**Hand-over after the visit to the growers' cooperative**

The cooperative lends machines to smallholders who strip dried maize by hand. It wants a hand-cranked corn sheller that one person feeds, ear by ear. We expect to sell 4,000 a year. It sits in the middle of the market: price matters, but it must outlast the cheap ones.

- **Crop:** ears 35 to 55 mm across and up to 200 mm long, mixed in one basket, so no resetting between ears. Bare cobs are 20 to 30 mm across. Pressure must be adjustable by hand for a new crop.
- **Output:** at least 35 kg of grain an hour; an ear gives about 120 g. Cobs must come out apart from the grain.
- **Effort:** shelling takes about 4 N m, with peaks of 5 N m. The hand should need no more than 50 N at 4 N m.
- **Mounting:** their stands have a rail 50 mm wide, open on both sides, with a tub on one side. Two M8 bolts stand 82 mm apart along the rail, 28 mm from its tub-side edge.
- **Motor:** some groups will drive it from a 1,450 rpm motor with a 50 mm (datum diameter) pulley for an A-section V-belt, ISO 4183. The sheller should then turn at 330 rpm at most, with the handle taken off. They guard the belt themselves.
- **Carrying:** 6.5 kg at most. It travels assembled in a crate 300 mm wide, 330 mm high and 370 mm deep inside.
- **Duty:** 200 hours a season for ten seasons, in dusty, damp barns. Nobody will oil it.
- **Hygiene:** whatever touches the grain must be fit for food.
- **Jams:** the user must be able to clear a stuck ear by hand, without tools.

---

## What the ears and the hand ask for

At 120 g an ear, 35 kg an hour means about 290 ears, or one every 12 s. I plan for 10 s: 360 ears and 43 kg an hour. Over 2,000 hours that is 720,000 ears, so anything that moves with each ear is a fatigue part.

The working gap must close on a 20 mm cob and open for a 55 mm ear, a travel of about 36 mm, under spring load. At 4 N m, a limit of 50 N asks for a crank radius of at least 80 mm.

## A disc, with the ear standing on end

A toothed drum with the ear lying along it is the first alternative. For 200 mm ears, a drum of 100 mm diameter with a 4 mm iron wall weighs π × 100 × 200 × 4 mm³ × 7.2 g/cm³ = 1.8 kg. A disc of 88 mm radius and 4 mm thickness weighs 0.7 kg in iron and 0.8 kg in stainless steel, before its teeth. With 6.5 kg for everything, the disc wins.

The ear drops into a cup and stands between the disc and a sprung trough. The trough lies 27 mm to the right of the shaft, seen from the crank. Cranked clockwise, the teeth there travel down and pull the ear in. The rising teeth on the left can carry the cob away.

The disc has 84 blunt teeth in five rings. Their tips lie in one plane, about 2 mm square, on bases 6 to 8 mm wide. The 17° taper lets them draw from the die for the wax, and they stay as cast.

## Direct drive, and a wheel sized by the belt

Gearing the disc up 2:1 would double the hand force. Direct drive with a 102 mm crank radius needs 4 / 0.102 = 39 N, so there are no gears.

The crank is a spoked wheel with a belt groove in its rim. At 330 rpm the datum diameter must be at least 1,450 × 50 / 330 = 220 mm, and the crate allows less than 300 mm. I take 254 mm outside, about 248 mm at the datum, which gives 292 rpm. The groove is 13 mm wide, 11.5 mm deep and 38°.

The wheel is not much of an energy store by hand. Its rim, roughly 0.3 kg at 118 mm radius, holds about 0.08 J at 60 rpm, so the hand feels each ear enter.

## A hinged plate and one spring

A trough sliding on two guide rods could cock under an off-centre ear, and its guides would fill with dust. I hang the plate like a door on two 8 mm pins, 93 mm to the right of the trough's centre. The spring acts only 40 mm from the hinge, so 36 mm at the ear costs it about 16 mm.

Shut, the plate's lug rests on a milled boss of the frame and leaves 19 mm between teeth and trough, just under the thinnest cob. The plate opens 28°, to 19 + 93 × sin 28° = 63 mm.

The spring is 3 mm wire, 26 mm outside, with eight active coils and a rate of 8.5 N/mm. Set from 73 mm free to 61 mm, it preloads the lug with 102 N, or 102 × 40 / 93 = 44 N at the ear. With a 55 mm ear and the nut fully tightened it gives about 267 N, or 115 N at the ear. I take 160 N as the load on disc and plate.

An M8 bolt through frame, lug and spring carries a wing nut for the setting. The lug swings on an arc and takes the bolt sideways, so the frame is bored 13 mm behind the bolt's square neck, and the bolt can rock 8.5°. A 38 mm stem on the spring's cap stops the lug before the ten coils close at 30 mm.

## Getting the cob out at the side

If the cob simply fell through, it would land in the grain. Below the trough, a flat finger on the plate holds the cob's tail against the teeth. The cob tips over the nose of a 30° ramp, and the rising teeth carry it up and out to the left. Ramp and slotted cover are one casting, the cob guide. Its cover stands 40 mm off the teeth, so a 30 mm cob passes freely.

## Bearings that nobody oils

Plain bores in the iron would be cheaper, but they need oil beside the grain and let grit in. I use two sealed 6202 ball bearings with centres 48 mm apart. The ear's 160 N acts about 34 mm off the axis, which adds 160 × 34 / 48 = 113 N of radial load on each. A belt pull of 200 N puts another 200 × 62.5 / 48 = 260 N on the front one, still light work for a size rated at about 7.7 kN.

A spacer joins the inner rings, and one M14 nut clamps wheel, rings, spacer and disc against the shaft's head. Two circlips in the boss take the thrust through the outer rings, with 0.3 mm of float so that the nut cannot load the balls.

## Castings at 4,000 a year

Frame, plate and cob guide are sand-cast grey iron. A welded frame would need a dish, half a cup, two hinge arms and a post jigged together; a casting gives them in one piece. Sand casting asks for draft, rounded roots and walls of about 4 mm. Only fitting faces, holes and the wheel's rim are machined. Aluminium would be lighter, but the hinge eyes run dry on steel pins in grit, and the price would rise, so these three stay in iron. A food-grade powder coat covers all castings but the disc.

The wheel has no hinge eyes and is sand-cast in aluminium, AlSi7Mg0.3 hardened to T6, which yields at about 190 MPa. The hub nut's 40 N m press the hub with 40 / (0.2 × 0.014) = 14.3 kN on about 113 mm², or 126 MPa. A belt pull of 200 N bends the groove's flanks with about 10 MPa. The grip pin's shoulder bears on only 46 mm², so its nut gets 10 N m, for 6.3 kN or 136 MPa; tightened twice as hard, the shoulder would sink in.

The disc is cast in stainless steel 1.4308 and left bare. It is cast by lost wax, because steel poured in sand may not fill its 4 mm wall.

The shaft is turned and ground from C45, the spacer turned from steel tube and the spring cap from free-cutting bar. The grip is turned beech on a cold-headed pin, and the spring is coiled cold, shot-peened and coated with zinc flake. Bearings, circlips, shims, keys, hinge pins, bolts and nuts are bought.

## Building it up from the boss

1. Fit the circlips in the boss.
2. Put key, disc, shim, rear bearing and spacer on the shaft, slide this in from the working side, and press on the front bearing.
3. Bolt on the cob guide.
4. Drive the hinge pins into the plate, hang it half open and shut it.
5. Add tension bolt, spring, cap and wing nut.
6. Fit shim, key, wheel and hub nut.
7. Fit grip and pin, then washer and nut.

## Against the brief

- **Ears of 35 to 55 mm:** met for the opening. It is 63 mm as set, but only 56 mm with the wing nut fully tightened. If casting tolerance uses up that last 1 mm, the cap's stem must be shortened.
- **Pressure set by hand:** met, from 17 to 131 N of preload. The slack end is too weak to be of much use.
- **35 kg an hour:** to be tested. Large ears may feed slowly.
- **Cobs apart from grain:** to be tested. Some bare cobs may still fall into the grain, and those of 200 mm may not turn out over the ramp; finger and ramp would then need reshaping. An ear over 40 mm that reaches the cover unshelled will jam there.
- **50 N at the hand:** met, 39 N.
- **Rail:** met. Two 9 mm holes are 82 mm apart, and the foot is notched to the rail's edge, 28 mm behind them, so that grain falls past.
- **330 rpm:** met, 292 rpm. The grip comes off with one nut. The 50 mm motor pulley is small for an A-section belt, which will wear sooner: 75 mm is the usual minimum, but would give 438 rpm. A cogged belt that lasts on 50 mm has to be found with the belt maker.
- **6.5 kg:** not shown yet. The estimate is about 6.3 kg, and castings may vary by more than the 0.2 kg left, so the scales must decide; if it is over, the frame has to be lightened. With an iron wheel of 1.3 kg the machine would weigh 7.1 kg; aluminium saves 1.3 × (1 − 2.7 / 7.2) = 0.8 kg, but costs more. The stainless disc, at 1.0 kg, is 0.1 kg heavier than an iron one.
- **Crate:** met, about 260 wide, 288 high and 339 mm deep with the wing nut backed off, against 300, 330 and 370 mm.
- **Ten seasons:** to be tested. One ear in 72 already makes 10,000 of the 720,000, so I size the spring as if every ear were 55 mm thick and the nut fully tightened. Six active coils would then carry 322 N at 830 MPa, and might tire after some ten thousand ears. Eight carry 267 N, or 8 × 267 × 23 / (π × 3³) × 1.19 = 690 MPa, and 340 MPa with the plate shut. That is 175 MPa either way about 515 MPa. Shot-peened spring wire endures about 400 MPa either way about 535 MPa, which leaves room for the tilting lug, as it loads one side more.
- **No oiling:** met at the bearings, which are sealed. Hinge and grip run dry, and wear of the hinge eyes in grit is to be tested; if they wear out, they need bushes.
- **Fit for food:** met at the teeth, to be tested at the trough. Any coat would wear off the tooth tips and leave bare iron, which must be kept dry, and the barns are damp; so the disc is bare food-grade stainless steel. Every ear also rubs the trough, whose coat must be tested for wear. Grain touches the shaft's zinc-plated head too; that plating must be proved fit for food or replaced.
- **Jams without tools:** met at the plate, to be tested at the cover. With wing nut, cap and spring off, the bolt draws forward until it meets the wheel; the plate then swings off its end and lifts away. A stuck 55 mm ear leaves the spring pressed by 12 + 16 = 28 mm. On the 130 mm bolt the nut backs off 32 mm before it leaves the thread, so the spring goes slack first; on a 120 mm bolt it would still push with about 47 N, and the cap would have to be held. Drawn forward, the bolt still reaches 28 mm behind the hinge line, with its near edge 36 mm from the hinge. The plate clears it when 40° open, as 36 × tan 40° = 30 mm. The cover is bolted on, so an ear wedged under it has to be cranked back out. If that fails, the cover needs fasteners that open by hand.
- **Middle price:** not costed; this must be done for 4,000 a year before release.

Other weak spots remain. The groove's flanks are only about 3 mm thick, as is the boss round the tension bolt. The disc comes off only with the rear bearing, which needs a press. The plate shuts iron on iron and should not be let fly from wide open; a buffer for it has still to be designed. Fingers can reach the teeth, about 70 mm below the cup's mouth. For cranking by hand, a pusher to keep them out is still to be worked out; under a motor the feed needs a guard as well as the belt. An opening for 55 mm ears also lets a hand in, and the teeth are open at the cob outlet and underneath as well. We must supply a guard that shuts off the teeth while an ear is put in, covers the other two places but lets cobs and grain out, and stops the motor when it is opened for a jam; it stays with the motor, not in the crate. Safety under the motor is missed until then: the gate at the cup, the two covers and the switch have still to be worked out, and the model has none of them.

## Next

1. Work out the motor guard.
2. Try guard and bolt with a stuck ear, weigh the machine, run spring, disc, trough and hinge for wear, and do the tests still open above. Release waits for the guard, the other open points and every test.

design.py (build123d, millimetres) builds the pieces and their assembly, and ends with product, the parts list, where each made piece names the folder of its shop programs. Its other words: bodies: what moves as one, the first standing still; joins: how the copies of a body hold; joints: a tree, each at 0 in the pose drawn; holds_by: the pair that keeps a setting, or hand, or load; flexible: thin and springy; stops: copies that meet at the end of a range; followers: pushed along until they touch; springs: their two ends; order: each copy with the way it comes from, and how far; show: about six seconds of the product at work; stands: false if it is held, hung or bolted down; mounted: what a wall, door or bench holds; pushed: stays until it is moved on; yearly: how many are made in a year; spec: the ratings, loads, sizes and flows of such a product; turn: leaves its place by turning.

FILE: design.py
"""Hand-crank corn sheller. Pieces are built about the shaft, and y runs back from the front of the wheel."""
from math import cos, radians, sin, sqrt, tan

from build123d import *


AXIS_Z = 130  # shaft above the bench
WALL, SHELL, DRAFT, BLEND = 4, 4.5, 2, 2.5  # castings: flat and sloping walls, draft, root radius

# Flywheel
WHEEL_R, RIM_R, RIM_W, RIM_FLAT, RIM_EDGE = 127, 111, 20, 3, 0.5
GROOVE_W, GROOVE_DEPTH, GROOVE_ANGLE = 13, 11.5, 38  # ISO 4183 groove for an A-section V-belt
SPOKES, SPOKE_W, SPOKE_T, SPOKE_EDGE = 3, 21, 11, 5
SPOKE_LINE, SPOKE_BEND, SPOKE_ROOT = [(0, 0), (43, -18), (76, 1), (122, 0)], 36, 10
HUB_D, HUB_Y = 30, (-1, 17.5)
CRANK_R, CRANK_ANGLE = 102, -88
SPOKE_Y = ((RIM_W - SPOKE_T) / 2, (RIM_W + SPOKE_T) / 2)
CRANK_BOSS_D, CRANK_Y = 19, (SPOKE_Y[0] - 1, SPOKE_Y[1] + 1)  # faced seats for the grip pin and its washer

# Grip
GRIP_LINE = [(11.5, 0), (10.5, 14), (10.5, 42), (8, 108)]  # radius and length at the ends of its three arcs
GRIP_L, GRIP_BORE, GRIP_PLAY = GRIP_LINE[-1][1], 12.5, 1
PIN_D, PIN_HEAD_D, PIN_HEAD_H = 12, 16, 3
PIN_THREAD, PIN_THREAD_L, PIN_TAIL, WASHER_T = 8, 15, 26, 1.6
PIN_SQUARE, PIN_SQUARE_L, PIN_HOLE = 8, 9, 8.2  # a square neck in a square hole holds the pin while its nut is turned

# Bearing boss of the frame
BOSS_D, BOSS_Y = 46, (19, 78)

# Shaft, 6202-2RS sealed bearings, DIN 472 circlips, DIN 988 shims and DIN 6885 keys
SHAFT_D, BEARING_D, BEARING_W, RING_D, SHIM_T = 15, 35, 11, 21.4, 1.5
JOURNAL_D, SEAT_D, SEAT_LEAD = SHAFT_D + 0.005, BEARING_D + 0.01, 1  # the inner rings are tight (k5), the outer rings slide (H7)
WAIST_D, WAIST_Y, SLIP = 14.6, (BOSS_Y[0] + BEARING_W + 1, BOSS_Y[1] - BEARING_W - 1), 0.04  # relief between the journals; play in the hubs
CLIP_D, CLIP_W, CLIP_T, CLIP_GROOVE, END_FLOAT = 37, 3.4, 1.5, 1.6, 0.3  # the float keeps the hub nut from loading the balls
CLIP_Y = (BOSS_Y[0] + BEARING_W + END_FLOAT + CLIP_T, BOSS_Y[1] - BEARING_W - CLIP_T)  # the groove walls that take the thrust
NUT_THREAD, SHAFT_END, RELIEF_D, RELIEF_W = 14, -21, 11, 4  # the hub nut is tightened to 40 N m
DISC_BORE, HEAD_D, HEAD_H = 16, 21, 3.5
KEY_W, KEY_L, KEY_SEAT, KEY_Y = 5, 14, 3, (10, 87.5)
SPACER_D, SPACER_BORE, SPACER_L = 20, 16, BOSS_Y[1] - BOSS_Y[0] - 2 * BEARING_W

# Shelling disc
DISC_R, STEP_R, DISC_Y, DISC_STEP = 88, 62, 88, 3
DISC_HUB, DISC_FACE = BOSS_Y[1] + SHIM_T, DISC_Y + DISC_STEP + WALL
TEETH = [(26, 9), (39, 12), (53, 18), (68, 21), (81, 24)]  # radius and count of each ring
TOOTH_W, TOOTH_TIP, TOOTH_TAPER = 8, 101.5, 17

# Frame: stand and hood
FOOT_L, FOOT_Y, FOOT_T = 134, (37, 94), 7.5
NOTCH_W, NOTCH_DEPTH, NOTCH_ANGLE = 76, 8, 55  # lets the kernels fall past the foot
FOOT_HOLES, FOOT_HOLE = [(-41, 58), (41, 58)], 9  # for M8 bench bolts
POST_W, POST_Y, POST_T, RIB_T = 52, 68, 9, 9
POST_ROOT = 13  # the post thickens backward toward the foot
RIB_LINE = [(POST_Y + 1, -28), (55, -126)]  # y, z
WEB_Y, SKIRT_Y, SKIRT_R, SKIRT_TAPER, SKIRT_EDGE = 70, 106, 104, 5, 7.5
SHOULDER_AT, SHOULDER_SPAN, SHOULDER_R = 42, 52, 40  # the skirt swells under the upper arm
ARCH_LINE = [(WEB_Y, 26), (76, 70), (89, 108)]  # y, z: the arch leans back under the cup
ARCH_WALLS = (7.7, 5.5, SHELL)  # at those points: the cross bar carries the whole hood
HOOD_OUTLINE = [(120, -26), (120, 120), (-120, 120), (-120, 12), (-95, 6), (-68, -22), (-68, -66), (-120, -66), (-120, -120), (-34, -120), (-34, -26), (-20, -26), (-20, -10), (56, -10), (68, -26)]
OUTLET = [(WEB_Y + 9, 0), (SKIRT_Y + 1, 0), (SKIRT_Y + 1, 44), (WEB_Y + 14, 20)]  # y, z: the skirt gives way to the cob
WINDOW, WINDOW_R = [(-42, 10), (65, 10), (65, 58), (44, 90), (-30, 90), (-61, 56)], (10, 35)  # lower and upper corners
KEYHOLES, KEYHOLE_D, KEYHOLE_W, KEYHOLE_L = [(-65, 9), (80, 13)], 21, 9, 23
EARS, EAR_R, EAR_Y, EAR_HOLE = [(-39, 108), (-96, 63), (-74, -87)], 10, (96, 107), 6.6

# Frame: cup, hinge arms and the seat of the tension bolt
CUP_X, SEAM_Y = 20, 119
CUP = [(87, 42.5, 41.5), (114, 44, 45), (134, 45, 48), (153, 46.5, 52)]  # z, half width, depth
LIP, LIP_H, CUP_SOLE = 2.5, 7.5, (91, 3.5)  # its lower edge over the shaft: height, and fall toward the right
HINGE_X, HINGE_Y, EYE_R, EYE_D = 120, 127, 12, 8.3
ARM_T, ARM_Z, PAD_H = 10.5, (-13, 122), 1.5  # tops of the two arms
LOWER_ARM = [(93, 105), (70, 105), (70, 78), (99, 78), (107, 96)], 52  # corners of the root, slant of the eye's end
UPPER_ARM = [(94, 115), (25, 115), (25, 89), (97, 95)], 38
BOLT_X, BOLT_Y, BOLT_Z = 80, 100, 100
BOLT_D, BOLT_PITCH, BOLT_L, BOLT_THREAD_L = 8, 1.25, 130, 36  # as ISO 8678, with a thread on which the spring goes slack; without its wing nut it pulls out, and the plate lifts off
BOLT_HEAD_R, BOLT_NECK, BOLT_POCKET, POCKET_DEPTH = 9, 3, 9.5, 4  # the cast pocket takes its square neck
STOP_X, STOP_BORE, BOLT_SWING = BOLT_X + 2, 13, 8.5  # behind the neck the bolt is free to swing with the plate's lug, by so many degrees
BOLT_WEB = [(50, 70), (80, 70), (95, 90), (95, 116), (50, 116)]
WEB_T, GUSSET_Y, GUSSET = 5.5, (97, 110), [(70, 74), (81, 65), (99, 88), (101, 118), (90.5, 118), (90.5, 92)]
STOP_R, STOP_Y, STOP_PAD = 10.5, 127, [(68, 76), (94, 87), (94, 116), (68, 116)]  # the boss round the bolt, on which the plate shuts, and its root

# Pressure plate
PLATE_Y, WING_Y = 108, 118
THROAT, OPENING = 19, 28  # shut, from the teeth to trough and finger; degrees that it opens as the wing nut stands
TROUGH = [(-22, 27, 102.5, 28, 22.5), (10, 27, 102.5, 28, 22.5), (45, 26.5, 105, 30.5, 25), (80, 24.5, 111, 35, 32), (120, 21, 117, 42, 43), (158, CUP_X, 118, 46.5, 52)]  # z, x, y, half width, depth
SEAM = [(-30, SKIRT_Y), (70, SKIRT_Y), (70, SEAM_Y + 2), (-30, SEAM_Y + 12)]  # the gap between the halves of the cup opens toward the left
TROUGH_SLOTS, TROUGH_PITCH, TROUGH_SLOT = 6, 14, (28, 8)
WING = [(38, -14), (46, -14), (46, -44), (76, -41), (94, -32), (91, -8), (97, 1), (109, -2), (110, -10), (121, -10), (121, -1), (103, 12), (98, 42), (85, 68), (70, 80), (38, 80)]
WING_T, BRACE = 5.5, [(44, 56), (53, 56), (70, 86), (44, 86)]  # the brace joins wing, trough and lug
WING_SLOTS, WING_FIRST, WING_PITCH, WING_SLOT = (33, 32, 29, 24, 17), (63, 18), 12, 6.5  # lengths, first place, pitch, width
ARM_WINDOW = [(61, 120), (77, 120), (69, 133)]
TOP_ARM = [(48, 112), (90, 112), (90, 129), (101, 130), (106, 124.5), (122, 124.5), (122, 133), (112, 137), (100, 138.5), (72, 137), (58, 146), (48, 146)]
ARM_DEPTH, ARM_SLOPE, ARM_HEEL = 13, 16, (110, 127)  # the rib on its back: x, z where it begins
NECK_BACK = [(0, -20), (0, -14), (3, -9), (3, 0), (9, 2), (9, -20)]  # y, z from there: the room left behind the neck for the spring
FINGER = [(58, -8), (-6, -8), (-11, -20), (-53, -25), (-53, -68), (-30, -82), (27, -82), (54, -46)]  # presses the cob on the teeth while it swings over
TROUGH_END, FINGER_Y, FINGER_T, FINGER_TAPER = -16, TOOTH_TIP + THROAT, 5, 15  # below the trough the cob is free to swing
LUG_Y, LUG_R, LUG_T, LUG_SLOT, LUG_TIE = STOP_Y, 16, 7, 10, 38
LUG_SLOT_L = 12  # the lug's slot takes the bolt along, and keeps it in the middle of the spring
KNUCKLE_R, KNUCKLE_H, PIVOT_D, PIVOT_L = 8.5, 12, 8, 22  # the pivots are grooved pins in open holes
KNUCKLE_Z = (ARM_Z[0] + PAD_H, ARM_Z[1] + PAD_H + 0.5)  # the plate's weight rests on the lower eye

# Spring and its cap
SPRING_D, SPRING_WIRE, SPRING_COILS, SPRING_L, SPRING_FREE = 26, 3, 8, 61, 73
SPRING_Y, CAP_D, CAP_T, CAP_BORE = LUG_Y + LUG_T, 28, 2.5, 8.5
STEM_D, STEM_L = 18, 38  # the stem centres the spring, and stops the plate before the coils close; the tightest setting still passes a 55 mm ear
STEM_TIP, STEM_TAPER_L = 14, 16  # its tapered end leads the leaning coils on
WING_NUT_Y = SPRING_Y + SPRING_L + CAP_T

# Cob guide
GUIDE_R, GUIDE_TOP, GUIDE_LUG, GUIDE_TAPER, GUIDE_EDGE = 102, 146, 6, 18, 12
RAMP_TIP, RAMP_ANGLE, RAMP_L, RAMP_T = Vector(-12, -97), 30, 92, 5.5  # the cob tips over the end of the ramp, and the rising teeth carry it up and out
RAMP_TOP, RAMP_NOSE, RAMP_FALL = RAMP_TIP + Vector(RAMP_L, 0).rotate(Axis.Z, 180 - RAMP_ANGLE), 126, 25  # it narrows toward its nose
RAMP_WEB = [RAMP_TOP, (-84, -90), (-72, -97), RAMP_TIP + (RAMP_TOP - RAMP_TIP) / 4]
GUIDE_OUTLINE = [(-28, 120), (-120, 120), (-120, -100), (-57, -100), (-57, -18), (-30, 8), (-24, 60)]
GUIDE_OUTLET = [(EAR_Y[1] - 1, -90), (GUIDE_TOP - 5, -90), (GUIDE_TOP - 5, 18), (EAR_Y[1] - 1, 40)]  # y, z
GUIDE_SLOTS, GUIDE_FIRST, GUIDE_PITCH, GUIDE_SLOT = 5, Vector(-62, 2), Vector(4, 13), (24, 7)

# ISO 7042 lock nuts: thread, across flats, height, pitch, grams
NUTS = {"Hub nut": (NUT_THREAD, 21, 14.1, 2, 25), "Nut M8": (PIN_THREAD, 13, 8, 1.25, 6), "Guide nut": (6, 10, 6, 1, 3)}


def at_y(y):
    """An upright plane whose normal points to the front."""
    return Plane.XZ.offset(-y)


def rounded(corners, radius):
    """A polygon with all its corners rounded."""
    with BuildSketch() as outline:
        Polygon(*corners, align=None)
        fillet(outline.vertices(), radius)
    return outline.sketch


def turned(*outline):
    """A solid about the shaft, from an outline of (radius, y)."""
    with BuildPart() as solid:
        with BuildSketch():
            Polygon(*outline, align=None)
        revolve(axis=Axis.Y)
    return solid.part


def keyway_depth(bore):
    return bore / 2 + KEY_W - KEY_SEAT + 0.3


def keyed_bore(bore):
    """A hub's bore with its keyway toward +z."""
    with BuildPart() as hole:
        with BuildSketch(at_y(TOOTH_TIP)):
            Circle(bore / 2)
            Rectangle(KEY_W, keyway_depth(bore), align=(Align.CENTER, Align.MIN))
        extrude(amount=TOOTH_TIP - SHAFT_END)
    return hole.part


def skirt_outline(inset=0):
    radius, half = SKIRT_R - inset, SHOULDER_SPAN / 2
    with BuildSketch() as outline:
        with BuildLine():
            arc = CenterArc((0, 0), radius, SHOULDER_AT + half, 360 - SHOULDER_SPAN)
            FilletPolyline(arc @ 1, Vector(radius / cos(radians(half)), 0).rotate(Axis.Z, SHOULDER_AT), arc @ 0, radius=SHOULDER_R - inset)
        make_face()
    return outline.sketch


def hood(inset=0):
    """The dish round the disc; with an inset, the room inside it."""
    with BuildPart() as dish:
        with BuildSketch(at_y(SKIRT_Y + inset)):
            add(skirt_outline(inset))
        extrude(amount=SKIRT_Y - BOSS_Y[0], taper=SKIRT_TAPER)
        with BuildSketch(Plane.YZ):
            with BuildLine():
                arch = ThreePointArc(*[(y + wall * inset / SHELL, z) for (y, z), wall in zip(ARCH_LINE, ARCH_WALLS)])
                Polyline(arch @ 1, (HINGE_Y, (arch @ 1).Y), (HINGE_Y, -AXIS_Z), ((arch @ 0).X, -AXIS_Z), arch @ 0)
            make_face()
        extrude(amount=AXIS_Z, both=True, mode=Mode.INTERSECT)
        fillet(dish.edges(Select.NEW), SKIRT_EDGE - inset)
    return dish.part


def funnel(rows, inset=0):
    """A whole funnel through rows of (z, x, y, half width, depth); with an inset, the room inside it."""
    with BuildPart() as body:
        for z, x, y, half_width, depth in rows:
            with BuildSketch(Plane.XY.offset(z)), Locations((x, y)):
                Ellipse(half_width - inset, depth - inset)
        loft()
    return body.part


def cup(inset=0):
    return funnel([(z, CUP_X, SEAM_Y + 2, half_width, depth) for z, half_width, depth in CUP], inset)


def ears(places):
    """The lugs by which frame and cob guide are bolted together."""
    with BuildSketch() as lugs:
        for ear in map(Vector, places):
            SlotCenterPoint(ear - ear.normalized() * (EAR_R - 1), ear, 2 * EAR_R)
    return lugs.sketch


def foot_outline():
    with BuildSketch() as foot:
        with Locations((0, sum(FOOT_Y) / 2)):
            Trapezoid(FOOT_L, FOOT_Y[1] - FOOT_Y[0], 89, rotation=180)
        with Locations((0, FOOT_Y[1])):
            Trapezoid(NOTCH_W, NOTCH_DEPTH, NOTCH_ANGLE, rotation=180, align=(Align.CENTER, Align.MIN), mode=Mode.SUBTRACT)
        fillet(foot.vertices(), 2.5)
    return foot.sketch


def stand():
    """Ribbed post, foot and bearing boss."""
    with BuildPart() as foot:
        with BuildSketch(Plane.XY.offset(-AXIS_Z)):
            add(foot_outline())
        extrude(amount=FOOT_T)
        draft(foot.faces().sort_by(Axis.Z)[-1], at_y(sum(FOOT_Y) / 2), 1)
        fillet(foot.faces().sort_by(Axis.Z)[-1].edges(), 1.5)
    with BuildPart() as rib:
        with BuildSketch(Plane.YZ):
            Polygon(*RIB_LINE, (RIB_LINE[0][0], RIB_LINE[-1][1]), align=None)
        extrude(amount=RIB_T / 2, both=True)
        draft(rib.faces().filter_by(Axis.X), at_y(POST_Y), 3)
    with BuildPart() as body:
        with BuildSketch(Plane.XY.offset(1 - AXIS_Z)), Locations((0, POST_Y + POST_ROOT / 2)):
            Trapezoid(POST_W, POST_ROOT, 85, rotation=180)
        extrude(amount=AXIS_Z - 1)
        split(bisect_by=Plane((0, POST_Y + POST_T, 0), z_dir=(0, -AXIS_Z, POST_T - POST_ROOT)))
        fillet(body.edges().sort_by(SortBy.LENGTH)[-4:], BLEND)
        add(rib.part)
        fillet(body.edges(Select.NEW).sort_by(SortBy.LENGTH)[-2:], BLEND)
        add(foot.part)
        fillet(body.edges(Select.NEW), BLEND)
        boss = BOSS_D / 2
        add(turned((0, BOSS_Y[0]), (boss, BOSS_Y[0]), (boss + 1, WEB_Y - 6), (boss + 2, WEB_Y - 2), (boss + 4.5, WEB_Y + 1), (boss + 4.5, WEB_Y + 3), (boss, BOSS_Y[1]), (0, BOSS_Y[1])))
    return body.part


def fixed_cup():
    """The front half of the feed cup, still solid, with its lip and the upper arm."""
    top, half_width, depth = CUP[-1]
    with BuildPart() as body:
        with BuildSketch(Plane.XY.offset(top + 0.3)), Locations((CUP_X, SEAM_Y + 2)):
            Ellipse(half_width + LIP, depth + LIP)
        extrude(amount=-LIP_H)
        fillet(body.edges().filter_by(GeomType.ELLIPSE), LIP + 1)
        add(cup())
        split(bisect_by=at_y(SEAM_Y))
        split(bisect_by=Location((0, 0, CUP_SOLE[0]), (0, CUP_SOLE[1], 0)) * Plane.XY)
        split(bisect_by=Plane((0, SEAM_Y, top - 0.5), z_dir=(0, -sin(radians(1)), 1)), keep=Keep.BOTTOM)
        add(hinge_arm(ARM_Z[1], *UPPER_ARM))
        fillet(body.edges(Select.NEW), BLEND)
    return body.part


def hinge_arm(top, root, slant):
    """An arm from the corners of its root out to the eye, with a pad for the plate's knuckle."""
    tip = [Vector(HINGE_X, HINGE_Y) + Vector(EYE_R, side * EYE_R).rotate(Axis.Z, slant) for side in (-1, 1)]
    with BuildPart() as arm:
        with BuildSketch(Plane.XY.offset(top)):
            add(rounded([*root, *tip], EYE_R - 1))
        extrude(amount=-ARM_T)
        draft(arm.faces().filter_by(Axis.Z), at_y(HINGE_Y), 1)
        fillet([edge for face in arm.faces().sort_by(SortBy.AREA)[-2:] for edge in face.edges()], 2.5)
        with Locations((HINGE_X, HINGE_Y, top)):
            Cylinder(KNUCKLE_R, 2 * PAD_H)
    return arm.part


def frame_casting():
    with BuildPart() as frame:
        add(hood())
        with BuildSketch(at_y(SKIRT_Y + 1)):
            add(rounded(HOOD_OUTLINE, 4))
        extrude(amount=SKIRT_Y - WEB_Y + 2, taper=1, mode=Mode.INTERSECT)
        with BuildSketch(Plane.YZ.offset(-SKIRT_R - 1)):
            Polygon(*OUTLET, align=None)
        extrude(amount=SKIRT_R / 3, mode=Mode.SUBTRACT)
        with BuildSketch(at_y(EAR_Y[1])):
            add(ears(EARS))
        extrude(amount=EAR_Y[1] - EAR_Y[0], taper=DRAFT)
        add(hinge_arm(ARM_Z[0], *LOWER_ARM))
        fillet([edge for edge in frame.edges(Select.NEW) if edge.center().Y < SKIRT_Y - 1 and edge.center().Z > ARM_Z[0] - ARM_T + 3], BLEND)
        with BuildSketch(at_y(BOLT_Y + WEB_T)):
            Polygon(*BOLT_WEB, align=None)
        extrude(amount=WEB_T)
        with BuildSketch(at_y(GUSSET_Y[1])):
            add(rounded(GUSSET, 4))
        gusset = extrude(amount=GUSSET_Y[1] - GUSSET_Y[0], taper=DRAFT, mode=Mode.PRIVATE)
        add(gusset.fillet(BLEND, gusset.faces().sort_by(Axis.Y)[0].edges()))
        with BuildSketch(at_y(BOLT_Y + 1)), Locations((STOP_X, BOLT_Z)):
            Circle(STOP_R)
        extrude(amount=BOLT_Y + 1 - STOP_Y, taper=DRAFT)
        with BuildSketch(at_y(BOLT_Y + 1)):
            Polygon(*STOP_PAD, align=None)
        extrude(amount=BOLT_Y + 1 - GUSSET_Y[1], taper=DRAFT)
        with BuildSketch(at_y(BOLT_Y)), Locations((BOLT_X, BOLT_Z)):
            Rectangle(BOLT_POCKET, BOLT_POCKET)
        extrude(amount=-POCKET_DEPTH, taper=DRAFT, mode=Mode.SUBTRACT)
        add(hood(SHELL), mode=Mode.SUBTRACT)
        with BuildSketch(at_y(WEB_Y - 1)) as window:
            Polygon(*WINDOW, align=None)
            fillet(window.vertices().sort_by(Axis.Y)[:2], WINDOW_R[0])
            fillet(window.vertices().sort_by(Axis.Y)[-4:], WINDOW_R[1])
            for x, z in KEYHOLES:
                with Locations((x, z)):
                    Circle(KEYHOLE_D / 2)
                    RectangleRounded(KEYHOLE_W, KEYHOLE_L, 3, align=(Align.CENTER, Align.MAX))
        extrude(amount=-22, taper=DRAFT, mode=Mode.SUBTRACT)
        add([stand(), fixed_cup()])
        add(cup(SHELL), mode=Mode.SUBTRACT)
        throat = cup(SHELL).faces().sort_by(Axis.Z)[0]
        extrude(throat, amount=20, mode=Mode.SUBTRACT)
    return frame.part

def make_frame():
    with BuildPart() as frame:
        add(frame_casting())
        with Locations(at_y(BOSS_Y[0])):
            Hole(SEAT_D / 2)
        chamfer(frame.edges(Select.LAST).filter_by(GeomType.CIRCLE), SEAT_LEAD)
        with BuildSketch(at_y(CLIP_Y[0]), at_y(CLIP_Y[1] + CLIP_GROOVE)):
            Circle(CLIP_D / 2)
        extrude(amount=CLIP_GROOVE, mode=Mode.SUBTRACT)
        with BuildSketch(at_y(STOP_Y)), Locations(*EARS):
            Circle(EAR_HOLE / 2)
        extrude(amount=STOP_Y - EAR_Y[0], mode=Mode.SUBTRACT)
        with BuildSketch(at_y(STOP_Y)), Locations((STOP_X, BOLT_Z)):
            Circle(STOP_BORE / 2)
        extrude(amount=STOP_Y - BOLT_Y - BOLT_NECK, mode=Mode.SUBTRACT)
        with Locations((HINGE_X, HINGE_Y, KNUCKLE_Z[1])):
            Hole(EYE_D / 2)
        with Locations(*[(x, y, -AXIS_Z) for x, y in FOOT_HOLES]):
            Cylinder(FOOT_HOLE / 2, 3 * FOOT_T, mode=Mode.SUBTRACT)
    return frame.part


def wheel_casting():
    """Spokes, rim and hub, before the groove and the holes are cut."""
    with BuildSketch() as spoke:
        with BuildLine():
            FilletPolyline(*SPOKE_LINE, radius=SPOKE_BEND)
        trace(line_width=SPOKE_W)
    with BuildSketch() as windows:
        Circle(RIM_R)
        with PolarLocations(0, SPOKES):
            add(spoke.sketch, mode=Mode.SUBTRACT)
        fillet([corner for corner in windows.vertices() if Vector(corner).length > RIM_R - 1], SPOKE_ROOT)
        fillet([corner for corner in windows.vertices() if Vector(corner).length < HUB_D / 2], SPOKE_ROOT)
    with BuildPart() as wheel:
        with BuildSketch(at_y(SPOKE_Y[1])):
            Circle(WHEEL_R - 1)
            add(windows.sketch, mode=Mode.SUBTRACT)
        extrude(amount=SPOKE_T)
        fillet([edge for face in wheel.faces().filter_by(Axis.Y) for wire in face.inner_wires() for edge in wire.edges()], SPOKE_EDGE)
        with BuildSketch():
            with BuildLine():
                side = SagittaArc((RIM_R + 1.5, SPOKE_Y[0] + 2), (WHEEL_R - RIM_FLAT, 0), -1.3)
                Polyline(side @ 1, (WHEEL_R, 0), (WHEEL_R, RIM_W / 2), (RIM_R + 1.5, RIM_W / 2), side @ 0)
            make_face()
            mirror(about=at_y(RIM_W / 2))
        revolve(axis=Axis.Y)
        add(turned((0, HUB_Y[0]), (HUB_D / 2 - 1.5, HUB_Y[0]), (HUB_D / 2, RIM_W / 2), (HUB_D / 2 - 1.5, HUB_Y[1]), (0, HUB_Y[1])))
        with BuildSketch(at_y(RIM_W / 2)), Locations((CRANK_R, 0)):
            Circle(CRANK_BOSS_D / 2)
        extrude(amount=RIM_W / 2 - CRANK_Y[0], both=True, taper=DRAFT)
    return wheel.part

def make_flywheel():
    floor = GROOVE_W / 2 - GROOVE_DEPTH * tan(radians(GROOVE_ANGLE / 2))
    mid, root = RIM_W / 2, WHEEL_R - GROOVE_DEPTH
    with BuildPart() as wheel:
        add(wheel_casting())
        add(turned((WHEEL_R, mid - GROOVE_W / 2), (WHEEL_R, mid + GROOVE_W / 2), (root, mid + floor), (root, mid - floor)), mode=Mode.SUBTRACT)
        lips = wheel.edges().filter_by(GeomType.CIRCLE).group_by(SortBy.RADIUS)[-1].sort_by(Axis.Y)
        chamfer([lips[0], lips[-1]], RIM_EDGE)
        add(keyed_bore(SHAFT_D), mode=Mode.SUBTRACT)
        with BuildSketch(at_y(RIM_W)), Locations((CRANK_R, 0)):
            Rectangle(PIN_HOLE, PIN_HOLE)
        extrude(amount=RIM_W, mode=Mode.SUBTRACT)
    return wheel.part


def disc_casting():
    floor, edge = DISC_Y + DISC_STEP, DISC_Y + WALL
    with BuildPart() as disc:
        add(turned((0, floor), (STEP_R - 2, floor), (STEP_R + 2, DISC_Y), (DISC_R - 0.3, DISC_Y), (DISC_R, edge), (DISC_R - 0.3, edge + 0.5),
                   (STEP_R + 3.5, edge + 0.5), (STEP_R - 0.5, DISC_FACE), (0, DISC_FACE)))
        add(turned((0, DISC_HUB), (HUB_D / 2, DISC_HUB), (HUB_D / 2 + 0.5, floor + 1), (0, floor + 1)))
        fillet(disc.edges(Select.NEW), 2 * BLEND)
        with BuildSketch(at_y(edge)):
            for radius, count in TEETH:
                with PolarLocations(radius, count):
                    Rectangle(TOOTH_W, TOOTH_W)
        extrude(amount=edge - TOOTH_TIP, taper=TOOTH_TAPER)
    return disc.part


def make_disc():
    with BuildPart() as disc:
        add(disc_casting())
        add(keyed_bore(DISC_BORE), mode=Mode.SUBTRACT)
    return disc.part


def top_arm():
    """From the cup to the upper knuckle and down to the lug, with a rib on its back above the window."""
    with BuildPart() as arm:
        with BuildSketch(at_y(LUG_Y)):
            add(rounded(TOP_ARM, 3))
            add(rounded(ARM_WINDOW, 3), mode=Mode.SUBTRACT)
        extrude(amount=-ARM_DEPTH, taper=DRAFT)
        heel = (ARM_HEEL[0], SPRING_Y, ARM_HEEL[1])
        split(bisect_by=Location(heel, (0, 0, -ARM_SLOPE)) * Plane.XZ)
        with BuildSketch(Plane.YZ), Locations(heel[1:]):
            Polygon(*NECK_BACK, align=None)
        extrude(amount=HINGE_X, mode=Mode.SUBTRACT)
    return arm.part


def plate_casting():
    with BuildPart() as plate:
        add(funnel(TROUGH))
        split(bisect_by=at_y(PLATE_Y), keep=Keep.BOTTOM)
        split(bisect_by=Plane((0, SEAM_Y, TROUGH[-1][0] - 0.1), z_dir=(0, sin(radians(1)), 1)), keep=Keep.BOTTOM)
        with BuildSketch(Plane.XY.offset(CUP[0][0] - WALL)):
            Polygon(*SEAM, align=None)
        extrude(amount=AXIS_Z, mode=Mode.SUBTRACT)
        with BuildSketch(at_y(PLATE_Y)):
            add(rounded(FINGER, 8))
        extrude(amount=PLATE_Y - FINGER_Y - FINGER_T, taper=FINGER_TAPER)
        with BuildSketch(at_y(PLATE_Y)), Locations((0, TROUGH_END)):
            Rectangle(2 * DISC_R, DISC_R, align=(Align.CENTER, Align.MAX))
        extrude(amount=PLATE_Y - FINGER_Y, taper=FINGER_TAPER, mode=Mode.SUBTRACT)
        with BuildSketch(at_y(WING_Y)):
            add(rounded(WING, 3))
            for k, length in enumerate(WING_SLOTS):
                with Locations(WING_FIRST), Locations((0, WING_PITCH * k)):
                    SlotOverall(length, WING_SLOT, align=(Align.MIN, Align.CENTER), mode=Mode.SUBTRACT)
        extrude(amount=-WING_T)
        with BuildSketch(at_y(LUG_Y)), Locations((BOLT_X, BOLT_Z)):
            Circle(LUG_R)
            Rectangle(LUG_TIE, 2 * LUG_R, align=(Align.MAX, Align.CENTER))
        extrude(amount=-LUG_T, taper=DRAFT)
        with BuildSketch(at_y(WING_Y + WALL)):
            add(rounded(BRACE, 3))
        extrude(amount=WING_Y + WALL - SPRING_Y + 1, taper=DRAFT)
        add(top_arm())
        for z in KNUCKLE_Z:
            with Locations((HINGE_X, HINGE_Y, z + KNUCKLE_H / 2)):
                knuckle = Cylinder(KNUCKLE_R, KNUCKLE_H, mode=Mode.PRIVATE)
            add(knuckle.fillet(3, knuckle.edges().sort_by(Axis.Z)[-1:]))
        add(funnel(TROUGH, SHELL), mode=Mode.SUBTRACT)
        with BuildSketch(at_y(SPRING_Y + 10)), Locations(*[(TROUGH[1][1], TROUGH_PITCH * k) for k in range(TROUGH_SLOTS)]):
            SlotOverall(*TROUGH_SLOT)
        extrude(amount=SPRING_Y + 10 - PLATE_Y, taper=DRAFT, mode=Mode.SUBTRACT)
    return plate.part


def make_pressure_plate():
    with BuildPart() as plate:
        add(plate_casting())
        with BuildSketch(at_y(LUG_Y)), Locations((BOLT_X, BOLT_Z)):
            SlotOverall(LUG_SLOT_L, LUG_SLOT)
        extrude(amount=-LUG_T, mode=Mode.SUBTRACT)
        with Locations((HINGE_X, HINGE_Y, KNUCKLE_Z[1])):
            Hole(PIVOT_D / 2)
    return plate.part


def guide_dish(inset=0):
    with BuildPart() as dish:
        with BuildSketch(at_y(EAR_Y[1])):
            SlotCenterPoint((0, -GUIDE_R / 2), (0, 0), 2 * (GUIDE_R - inset / cos(radians(GUIDE_TAPER))))
        extrude(amount=EAR_Y[1] - GUIDE_TOP + inset, taper=GUIDE_TAPER)
        fillet(dish.edges().group_by(Axis.Y)[-1], GUIDE_EDGE - inset)
    return dish.part


def ramp():
    """The ledge under the cob, from below the disc up to the outlet."""
    with BuildPart() as body:
        with BuildSketch(at_y(EAR_Y[1])):
            SlotCenterPoint((RAMP_TIP + RAMP_TOP) / 2, RAMP_TIP, RAMP_T)
        extrude(amount=EAR_Y[1] - GUIDE_TOP + 1, taper=1)
        split(bisect_by=Location((RAMP_TIP.X, RAMP_NOSE, 0), (0, 0, -RAMP_FALL)) * Plane.XZ)
    return body.part


def guide_casting():
    """A slotted cover over the rising teeth, which bridges the outlet and ends on the ramp."""
    with BuildPart() as guide:
        add(guide_dish())
        with BuildSketch(at_y(EAR_Y[1])):
            add(rounded(GUIDE_OUTLINE, 20))
        extrude(amount=EAR_Y[1] - GUIDE_TOP, taper=DRAFT, mode=Mode.INTERSECT)
        split(bisect_by=Plane((RAMP_TIP.X, 0, RAMP_TIP.Y), z_dir=(sin(radians(RAMP_ANGLE)), 0, cos(radians(RAMP_ANGLE)))))
        with BuildSketch(at_y(EAR_Y[1])):
            add(ears(EARS[:2]))
        extrude(amount=-GUIDE_LUG, taper=DRAFT)
        add(guide_dish(WALL), mode=Mode.SUBTRACT)
        with BuildSketch(Plane.YZ):
            Polygon(*GUIDE_OUTLET, align=None)
        extrude(amount=-AXIS_Z, dir=(1, 0, 0), mode=Mode.SUBTRACT)
        with BuildSketch(at_y(EAR_Y[1])):
            add(rounded(RAMP_WEB, 2))
        extrude(amount=-GUIDE_LUG, taper=DRAFT)
        add(ramp())
        with BuildSketch(at_y(GUIDE_TOP)), Locations(*[GUIDE_FIRST + GUIDE_PITCH * k for k in range(GUIDE_SLOTS)]):
            SlotOverall(*GUIDE_SLOT)
        extrude(amount=2 * WALL, taper=DRAFT, mode=Mode.SUBTRACT)
    return guide.part


def make_cob_guide():
    with BuildPart() as guide:
        add(guide_casting())
        with Locations(at_y(EAR_Y[1])), Locations(*EARS):
            Hole(EAR_HOLE / 2)
    return guide.part


def shaft_outline():
    """(radius, y) from the threaded end to the head."""
    thread, wheel, journal, disc = NUT_THREAD / 2, (SHAFT_D - SLIP) / 2, JOURNAL_D / 2, (DISC_BORE - SLIP) / 2
    relief = HUB_Y[0] + RELIEF_W - 1
    return [(RELIEF_D / 2, SHAFT_END), (thread, SHAFT_END + 1.5), (thread, relief - RELIEF_W), (RELIEF_D / 2, relief - RELIEF_W), (RELIEF_D / 2, relief), (thread, relief), (wheel, relief + 0.5),
            (wheel, HUB_Y[1]), (journal, HUB_Y[1] + 0.5), (journal, WAIST_Y[0]), (WAIST_D / 2, WAIST_Y[0] + 1), (WAIST_D / 2, WAIST_Y[1] - 1), (journal, WAIST_Y[1]),
            (journal, DISC_HUB + 0.5), (disc, DISC_HUB + 1.5), (disc, DISC_FACE), (HEAD_D / 2, DISC_FACE), (HEAD_D / 2, DISC_FACE + HEAD_H)]


def make_shaft():
    with BuildPart() as shaft:
        add(turned((0, SHAFT_END), *shaft_outline(), (0, DISC_FACE + HEAD_H)))
        for y, bore in zip(KEY_Y, (SHAFT_D, DISC_BORE)):
            with BuildSketch(Plane.XY.offset(bore / 2 - KEY_SEAT)), Locations((0, y)):
                SlotOverall(KEY_L, KEY_W, rotation=90)
            extrude(amount=KEY_W, mode=Mode.SUBTRACT)
    return shaft.part


def grip_arcs():
    """Collar, waist and belly of the grip."""
    with BuildLine() as line:
        arc = TangentArc(*GRIP_LINE[:2], tangent=(0, 1))
        for end in GRIP_LINE[2:]:
            arc = TangentArc(arc @ 1, end, tangent=arc % 1)
    return line.edges().sort_by(Axis.Y)


def make_grip():
    with BuildPart() as grip:
        with BuildSketch(Plane.XZ):
            with BuildLine():
                add(grip_arcs())
                Polyline(GRIP_LINE[-1], (GRIP_BORE / 2, GRIP_L), (GRIP_BORE / 2, 0), GRIP_LINE[0])
            make_face()
        revolve()
    return grip.part


def make_grip_pin():
    """Its shoulder is at z = 0."""
    neck = GRIP_L + GRIP_PLAY
    with BuildPart() as pin:
        with BuildSketch(Plane.XZ):
            with BuildLine():
                Polyline((0, neck + PIN_HEAD_H), (0, -PIN_TAIL), (PIN_THREAD / 2 - 1, -PIN_TAIL), (PIN_THREAD / 2, 1 - PIN_TAIL), (PIN_THREAD / 2, 0), (PIN_D / 2, 0), (PIN_D / 2, neck), (PIN_HEAD_D / 2, neck), (PIN_HEAD_D / 2, neck + 1.5))
                TangentArc((0, neck + PIN_HEAD_H), (PIN_HEAD_D / 2, neck + 1.5), tangent=(1, 0))
            make_face()
        revolve()
        Box(PIN_SQUARE, PIN_SQUARE, PIN_SQUARE_L, align=(Align.CENTER, Align.CENTER, Align.MAX))
    return pin.part


def ring(outside, bore, length):
    with BuildPart() as tube:
        with BuildSketch():
            Circle(outside / 2)
            Circle(bore / 2, mode=Mode.SUBTRACT)
        extrude(amount=length)
    return tube.part


def make_spacer():
    return ring(SPACER_D, SPACER_BORE, SPACER_L)


def make_spring_cap():
    """The spring bears on it at z = 0."""
    with BuildPart() as cap:
        Cylinder(CAP_D / 2, CAP_T, align=(Align.CENTER, Align.CENTER, Align.MIN))
        Cylinder(STEM_D / 2, STEM_L - STEM_TAPER_L, align=(Align.CENTER, Align.CENTER, Align.MAX))
        with Locations((0, 0, -STEM_L)):
            Cone(STEM_TIP / 2, STEM_D / 2, STEM_TAPER_L, align=(Align.CENTER, Align.CENTER, Align.MIN))
        Hole(CAP_BORE / 2)
    return cap.part


def make_spring():
    return ring(SPRING_D, SPRING_D - 2 * SPRING_WIRE, SPRING_L)


# Bought parts
def hexagon(across, height):
    corner = across / sqrt(3)
    with BuildPart() as blank:
        with BuildSketch():
            RegularPolygon(corner, 6)
        extrude(amount=height)
        with BuildSketch(Plane.XZ):
            Polygon((0, 0), (across / 2, 0), (corner + 0.1, across / 16), (corner + 0.1, height - across / 16), (across / 2, height), (0, height), align=None)
        revolve(mode=Mode.INTERSECT)
    return blank.part


def nut(name):
    thread, across, height = NUTS[name][:3]
    with BuildPart() as body:
        add(hexagon(across, height))
        Hole(thread / 2)
    return body.part


def pin(diameter, length):
    with BuildPart() as body:
        Cylinder(diameter / 2, length, align=(Align.CENTER, Align.CENTER, Align.MIN))
        chamfer(body.edges().filter_by(GeomType.CIRCLE), diameter / 10)
    return body.part


def make_guide_bolt():
    with BuildPart() as bolt:
        add(hexagon(10, 4))
        Cylinder(3, 25, align=(Align.CENTER, Align.CENTER, Align.MAX))
        chamfer(bolt.edges().sort_by(Axis.Z)[0], 0.6)
    return bolt.part


def make_tension_bolt():
    with BuildPart() as bolt:
        with BuildSketch(Plane.XZ):
            with BuildLine():
                Polyline((0, 4.8), (0, -BOLT_L), (BOLT_D / 2 - 0.8, -BOLT_L), (BOLT_D / 2, 0.8 - BOLT_L), (BOLT_D / 2, 0), (BOLT_HEAD_R, 0), (BOLT_HEAD_R, 0.8))
                TangentArc((0, 4.8), (BOLT_HEAD_R, 0.8), tangent=(1, 0))
            make_face()
        revolve()
        Box(BOLT_D + 0.2, BOLT_D + 0.2, BOLT_NECK, align=(Align.CENTER, Align.CENTER, Align.MAX))
    return bolt.part


def make_wing_nut():
    with BuildPart() as body:
        Cone(8, 6.4, 10.4, align=(Align.CENTER, Align.CENTER, Align.MIN))
        with BuildSketch(Plane.XZ):
            add(rounded([(4.5, 3.6), (8, 3.6), (21, 15), (18.5, 21.5), (11, 20), (4.5, 9.5)], 2.5))
            mirror(about=Plane.YZ)
        extrude(amount=1.6, both=True)
        Hole(BOLT_D / 2)
    return body.part


def make_circlip():
    inside = CLIP_D / 2 - CLIP_W
    with BuildPart() as clip:
        with BuildSketch():
            Circle(CLIP_D / 2)
            Circle(inside, mode=Mode.SUBTRACT)
            with PolarLocations(inside + 0.6, 2, start_angle=68, angular_range=44, endpoint=True):
                Circle(2.6)
                Circle(1.25, mode=Mode.SUBTRACT)
            Rectangle(6, CLIP_D, align=(Align.CENTER, Align.MIN), mode=Mode.SUBTRACT)
        extrude(amount=CLIP_T)
    return clip.part


def make_key():
    with BuildPart() as key:
        with BuildSketch():
            SlotOverall(KEY_L, KEY_W, rotation=90)
        extrude(amount=KEY_W)
    return key.part


def back(x, y, z, turn=0):
    """Places a piece with its z pointing to the back."""
    return Location((x, y, z), (-90, 0, turn))


def front(x, y, z, turn=0):
    """Places a piece with its z pointing to the front."""
    return Location((x, y, z), (90, 0, turn))

if __name__ == "__main__":
    axis = Location((0, 0, AXIS_Z))
    crank = axis * Rotation(0, -CRANK_ANGLE, 0)
    bearings_y = (BOSS_Y[0], BOSS_Y[1] - BEARING_W)
    assembly = Compound(children=[
        axis * make_frame(),  # Frame-1
        *[axis * back(0, y, 0) * ring(BEARING_D, RING_D + 0.6, BEARING_W) for y in bearings_y],  # Bearing outer ring
        *[axis * back(0, y, 0) * ring(RING_D, SHAFT_D, BEARING_W) for y in bearings_y],  # Bearing inner ring
        *[axis * back(0, y, 0) * make_circlip() for y in (CLIP_Y[0] - CLIP_T, CLIP_Y[1])],  # Circlip
        axis * back(0, BOSS_Y[0] + BEARING_W, 0) * make_spacer(),  # Spacer-1
        *[axis * back(0, y, 0) * ring(21, SHAFT_D + 0.2, SHIM_T) for y in (HUB_Y[1], BOSS_Y[1])],  # Shim
        crank * make_shaft(),  # Shaft-1
        *[crank * Location((0, y, bore / 2 - KEY_SEAT)) * make_key() for y, bore in zip(KEY_Y, (SHAFT_D, DISC_BORE))],  # Key
        crank * make_disc(),  # Disc-1
        crank * make_flywheel(),  # Flywheel-1
        axis * front(0, HUB_Y[0], 0, 10) * nut("Hub nut"),  # Hub nut-1
        crank * front(CRANK_R, CRANK_Y[0], 0) * make_grip_pin(),  # Grip pin-1
        crank * front(CRANK_R, CRANK_Y[0] - GRIP_PLAY / 2, 0) * make_grip(),  # Grip-1
        crank * back(CRANK_R, CRANK_Y[1], 0) * ring(16, 8.4, WASHER_T),  # Washer-1
        crank * back(CRANK_R, CRANK_Y[1] + WASHER_T, 0) * nut("Nut M8"),  # Nut M8-1
        axis * make_cob_guide(),  # Cob guide-1
        *[axis * front(x, EAR_Y[0], z) * make_guide_bolt() for x, z in EARS],  # Guide bolt
        *[axis * back(x, EAR_Y[1] + GUIDE_LUG, z) * nut("Guide nut") for x, z in EARS],  # Guide nut
        axis * make_pressure_plate(),  # Pressure plate-1
        *[axis * Location((HINGE_X, HINGE_Y, z + KNUCKLE_H - PIVOT_L)) * pin(PIVOT_D, PIVOT_L) for z in KNUCKLE_Z],  # Hinge pin
        axis * front(BOLT_X, BOLT_Y, BOLT_Z) * make_tension_bolt(),  # Tension bolt-1
        axis * back(BOLT_X, SPRING_Y, BOLT_Z) * make_spring(),  # Spring-1
        axis * back(BOLT_X, SPRING_Y + SPRING_L, BOLT_Z) * make_spring_cap(),  # Spring cap-1
        axis * back(BOLT_X, WING_NUT_Y, BOLT_Z, 160) * make_wing_nut(),  # Wing nut-1
    ])

BLACK = "#26272c paint"  # food-grade powder coat; the cast iron is EN-GJL-250, the aluminium is hardened to T6
SHAFT_AT, HINGE_AT, BOLT_AT = [0, 0, AXIS_Z], [HINGE_X, HINGE_Y, AXIS_Z], [BOLT_X, SPRING_Y + SPRING_L, AXIS_Z + BOLT_Z]
GRIP_AT = [CRANK_R * cos(radians(CRANK_ANGLE)), -GRIP_L / 2, AXIS_Z + CRANK_R * sin(radians(CRANK_ANGLE))]
KEY_SIDE = [-sin(radians(CRANK_ANGLE)), 0, cos(radians(CRANK_ANGLE))]
FRONT, BACK, UP, DOWN = [0, -1, 0], [0, 1, 0], [0, 0, 1], [0, 0, -1]
BACK_OFF, TIGHTEST = 8, round(360 * (WING_NUT_Y - BOLT_Y - BOLT_L + BOLT_THREAD_L) / BOLT_PITCH)  # the wing nut: turns out, and degrees in to the end of the thread
EAR_THRUST, EAR_X, EAR_Z = 160, TROUGH[1][1], AXIS_Z + 1.5 * TROUGH_PITCH  # newtons from the largest ear, and where it presses
COB_THRUST = 80  # newtons on the nose of the ramp with the crank stalled
LOCK_NUTS = {name: {"bought": f"all-metal prevailing torque lock nut ISO 7042 M{d}", "material": "bolt steel 23MnB4", "finish": "zinc steel", "grams": grams,
                   "threads": [{"male": False, "d": d, "pitch": pitch, "from": [0, 0, 0], "to": [0, 0, height]}]}
            for name, (d, across, height, pitch, grams) in NUTS.items()}
BEARING = {"bought": "sealed ball bearing 6202-2RS, 15 x 35 x 11, greased", "material": "bearing steel 100Cr6"}
product = {
    "name": "Hand-crank corn sheller",
    "yearly": 4000,

    "pieces": {
        "Frame": {"folder": "frame", "material": "cast iron", "finish": BLACK},
        "Flywheel": {"folder": "flywheel", "material": "aluminium AlSi7Mg0.3", "finish": BLACK},
        "Disc": {"folder": "disc", "material": "stainless steel 1.4308", "finish": "steel"},  # left bare, as any coat would wear off the teeth
        "Pressure plate": {"folder": "pressure_plate", "material": "cast iron", "finish": BLACK},
        "Cob guide": {"folder": "cob_guide", "material": "cast iron", "finish": BLACK},
        "Shaft": {"folder": "shaft", "material": "steel C45", "finish": "zinc steel", "threads": [{"male": True, "d": NUT_THREAD, "pitch": 2, "from": [0, SHAFT_END, 0], "to": [0, HUB_Y[0] - 1, 0]}]},
        "Spacer": {"folder": "spacer", "material": "structural steel S355", "finish": "blackened steel"},
        "Grip": {"folder": "grip", "material": "beech", "finish": "beech"},
        "Grip pin": {"folder": "grip_pin", "material": "bolt steel 23MnB4", "finish": "blackened steel", "threads": [{"male": True, "d": PIN_THREAD, "pitch": 1.25, "from": [0, 0, -PIN_TAIL], "to": [0, 0, PIN_THREAD_L - PIN_TAIL]}]},
        "Spring": {"folder": "spring", "material": "spring steel", "finish": "zinc steel"},
        "Spring cap": {"folder": "spring_cap", "material": "free-cutting steel 11SMnPb30", "finish": "zinc steel"},
        "Bearing outer ring": {**BEARING, "finish": "blackened steel", "grams": 33},  # with its black seals
        "Bearing inner ring": {**BEARING, "finish": "steel", "grams": 12},
        "Circlip": {"bought": "internal circlip DIN 472 35 x 1.5", "material": "spring steel", "finish": "blackened steel", "grams": 4, "flexible": True},
        "Shim": {"bought": "support ring DIN 988 15 x 21 x 1.5", "material": "spring steel", "finish": "blackened steel", "grams": 2},
        "Key": {"bought": "parallel key DIN 6885 A 5 x 5 x 14", "material": "steel C45", "finish": "steel", "grams": 2},
        **LOCK_NUTS,
        "Washer": {"bought": "ISO7089 M8"},
        "Guide bolt": {"bought": "ISO4017 M6x25"},
        "Hinge pin": {"bought": "half-length taper grooved pin ISO 8745 8 x 22", "material": "free-cutting steel 11SMnPb30", "finish": "blackened steel", "grams": 9},
        "Tension bolt": {"bought": "cup head square neck bolt as ISO 8678, M8 x 130, thread 36 long", "material": "bolt steel 23MnB4", "finish": "zinc steel", "grams": 54,
                         "threads": [{"male": True, "d": BOLT_D, "pitch": BOLT_PITCH, "from": [0, 0, BOLT_THREAD_L - BOLT_L], "to": [0, 0, -BOLT_L]}]},
        "Wing nut": {"bought": "DIN315 M8"},
    },
    "bodies": {
        "frame": ["Frame-1"],
        "rotor": ["Shaft-1", "Disc-1", "Flywheel-1", "Key-1", "Key-2", "Shim-1", "Shim-2", "Spacer-1", "Bearing inner ring-1", "Bearing inner ring-2", "Hub nut-1", "Grip pin-1", "Washer-1", "Nut M8-1"],
        "grip": ["Grip-1"],
        "plate": ["Pressure plate-1", "Hinge pin-1", "Hinge pin-2"],
        "bolt": ["Tension bolt-1"],
        "adjuster": ["Wing nut-1", "Spring cap-1"],  # the spring holds the cap against the nut, with which it need not turn
    },
    "joins": [
        *[[f"Bearing inner ring-{n}", "Shaft-1", "press"] for n in (1, 2)],
        *[[f"Hinge pin-{n}", "Pressure plate-1", "press"] for n in (1, 2)],  # gripped by the ridges of its three grooves, which are left off
    ],
    "joints": [
        {"name": "crank", "type": "hinge", "on": "frame", "moves": "rotor", "at": SHAFT_AT, "axis": BACK, "holds_by": "hand"},
        {"name": "grip", "type": "hinge", "on": "rotor", "moves": "grip", "at": GRIP_AT, "axis": BACK},
        {"name": "throat", "type": "hinge", "on": "frame", "moves": "plate", "at": HINGE_AT, "axis": DOWN, "range": [0, OPENING]},
        # the spring draws the loose bolt's head against the frame; as the lug takes the bolt along, it rocks on the rim of its head
        {"name": "bolt", "type": "turn-slide", "on": "frame", "moves": "bolt", "at": [BOLT_X - BOLT_HEAD_R, BOLT_Y, AXIS_Z + BOLT_Z], "axis": FRONT, "about": DOWN,
         "range": {"slide": [0, SPRING_L - STEM_L], "turn": [0, BOLT_SWING]}},
        # the spring's load gives the thread its friction; the nut goes in to the end of the thread, and out until the spring is nearly slack
        {"name": "tension", "type": "screw", "on": "bolt", "moves": "adjuster", "at": BOLT_AT, "axis": FRONT, "pitch": BOLT_PITCH, "range": [-360 * BACK_OFF, TIGHTEST], "holds_by": ["Spring cap-1", "Spring-1"]},
    ],
    "stops": [
        {"joint": "bolt.slide", "at": 0, "between": ["Tension bolt-1", "Frame-1"]},
        {"joint": "throat", "at": 0, "between": ["Pressure plate-1", "Frame-1"]},
        {"joint": "throat", "at": OPENING, "between": ["Pressure plate-1", "Spring cap-1"]},  # 23.5 degrees with the wing nut at its tightest
    ],
    "followers": [{"joint": "bolt.turn", "between": ["Tension bolt-1", "Pressure plate-1"], "pushed": True}],
    "springs": [{"copy": "Spring-1", "from": ["plate", [BOLT_X, SPRING_Y, AXIS_Z + BOLT_Z]], "to": ["adjuster", BOLT_AT]}],
    "order": [
        {"put": ["Frame-1"]},
        {"put": ["Circlip-1"], "from": FRONT, "travel": 20},
        {"put": ["Circlip-2"], "from": BACK, "travel": 90},
        {"group": "spindle", "steps": [
            {"put": ["Shaft-1"]},
            {"put": ["Key-2"], "from": KEY_SIDE, "travel": 20},
            {"put": ["Disc-1"], "from": FRONT, "travel": 130},
            {"put": ["Shim-2"], "from": FRONT, "travel": 110},
            {"put": ["Bearing outer ring-2", "Bearing inner ring-2"], "from": FRONT, "travel": 110},  # each bearing is pressed on by its inner ring
            {"put": ["Spacer-1"], "from": FRONT, "travel": 100}]},
        {"put": ["@spindle"], "from": BACK, "travel": 170},
        {"put": ["Bearing outer ring-1", "Bearing inner ring-1"], "from": FRONT, "travel": 60},
        {"put": ["Cob guide-1"], "from": BACK, "travel": 40},
        {"put": ["Guide bolt-1", "Guide bolt-2", "Guide bolt-3"], "from": FRONT, "travel": 30},
        {"put": ["Guide nut-1", "Guide nut-2", "Guide nut-3"], "from": BACK, "travel": 30},
        {"group": "door", "steps": [{"put": ["Pressure plate-1"]}, {"put": ["Hinge pin-1", "Hinge pin-2"], "from": UP, "travel": 30}]},  # each knuckle is backed on the bench
        {"put": ["@door"], "turn": {"at": HINGE_AT, "axis": DOWN, "angle": 45}, "path": [[0, 0, 15], [0, 80, 0]]},  # hung in the eyes, then swung shut
        {"put": ["Tension bolt-1"], "from": FRONT, "travel": 140},
        {"put": ["Spring-1"], "from": BACK, "travel": 100},
        {"put": ["Spring cap-1"], "from": BACK, "travel": 75},
        {"put": ["Wing nut-1"], "from": BACK, "travel": 40},
        {"put": ["Shim-1"], "from": FRONT, "travel": 50},
        {"put": ["Key-1"], "from": KEY_SIDE, "travel": 20},
        {"put": ["Flywheel-1"], "from": FRONT, "travel": 50},
        {"put": ["Hub nut-1"], "from": FRONT, "travel": 30},
        {"group": "handle", "steps": [{"put": ["Grip pin-1"]}, {"put": ["Grip-1"], "from": BACK, "travel": 140}]},
        {"put": ["@handle"], "from": FRONT, "travel": 40},
        {"put": ["Washer-1"], "from": BACK, "travel": 14},
        {"put": ["Nut M8-1"], "from": BACK, "travel": 12},
    ],
    "show": [
        {"move": {"tension": 360}, "seconds": 1},
        {"move": {"crank": 360, "grip": -360}, "seconds": 1.2, "steady": True},
        {"move": {"crank": 720, "grip": -720, "throat": 20}, "seconds": 1.2, "steady": True},
        {"move": {"crank": 1080, "grip": -1080, "throat": 14}, "seconds": 1.2, "steady": True},
        {"move": {"crank": 1440, "grip": -1440, "throat": 0}, "seconds": 1.2, "steady": True},
    ],
    "stands": False,
    "mounted": ["Frame-1"],  # on a narrow board, so that wheel and working side overhang
    "spec": {"grams": 6500, "loads": [
        {"joint": "crank", "newton_metres": 5},
        {"on": "Disc-1", "newtons": EAR_THRUST, "way": FRONT, "at": [EAR_X, TOOTH_TIP, EAR_Z]},
        {"on": "Pressure plate-1", "newtons": EAR_THRUST, "way": BACK, "at": [EAR_X, FINGER_Y, EAR_Z]},
        {"on": "Cob guide-1", "newtons": COB_THRUST, "way": DOWN, "at": [RAMP_TIP.X, TOOTH_TIP + THROAT / 2, AXIS_Z + RAMP_TIP.Y]}]},
}
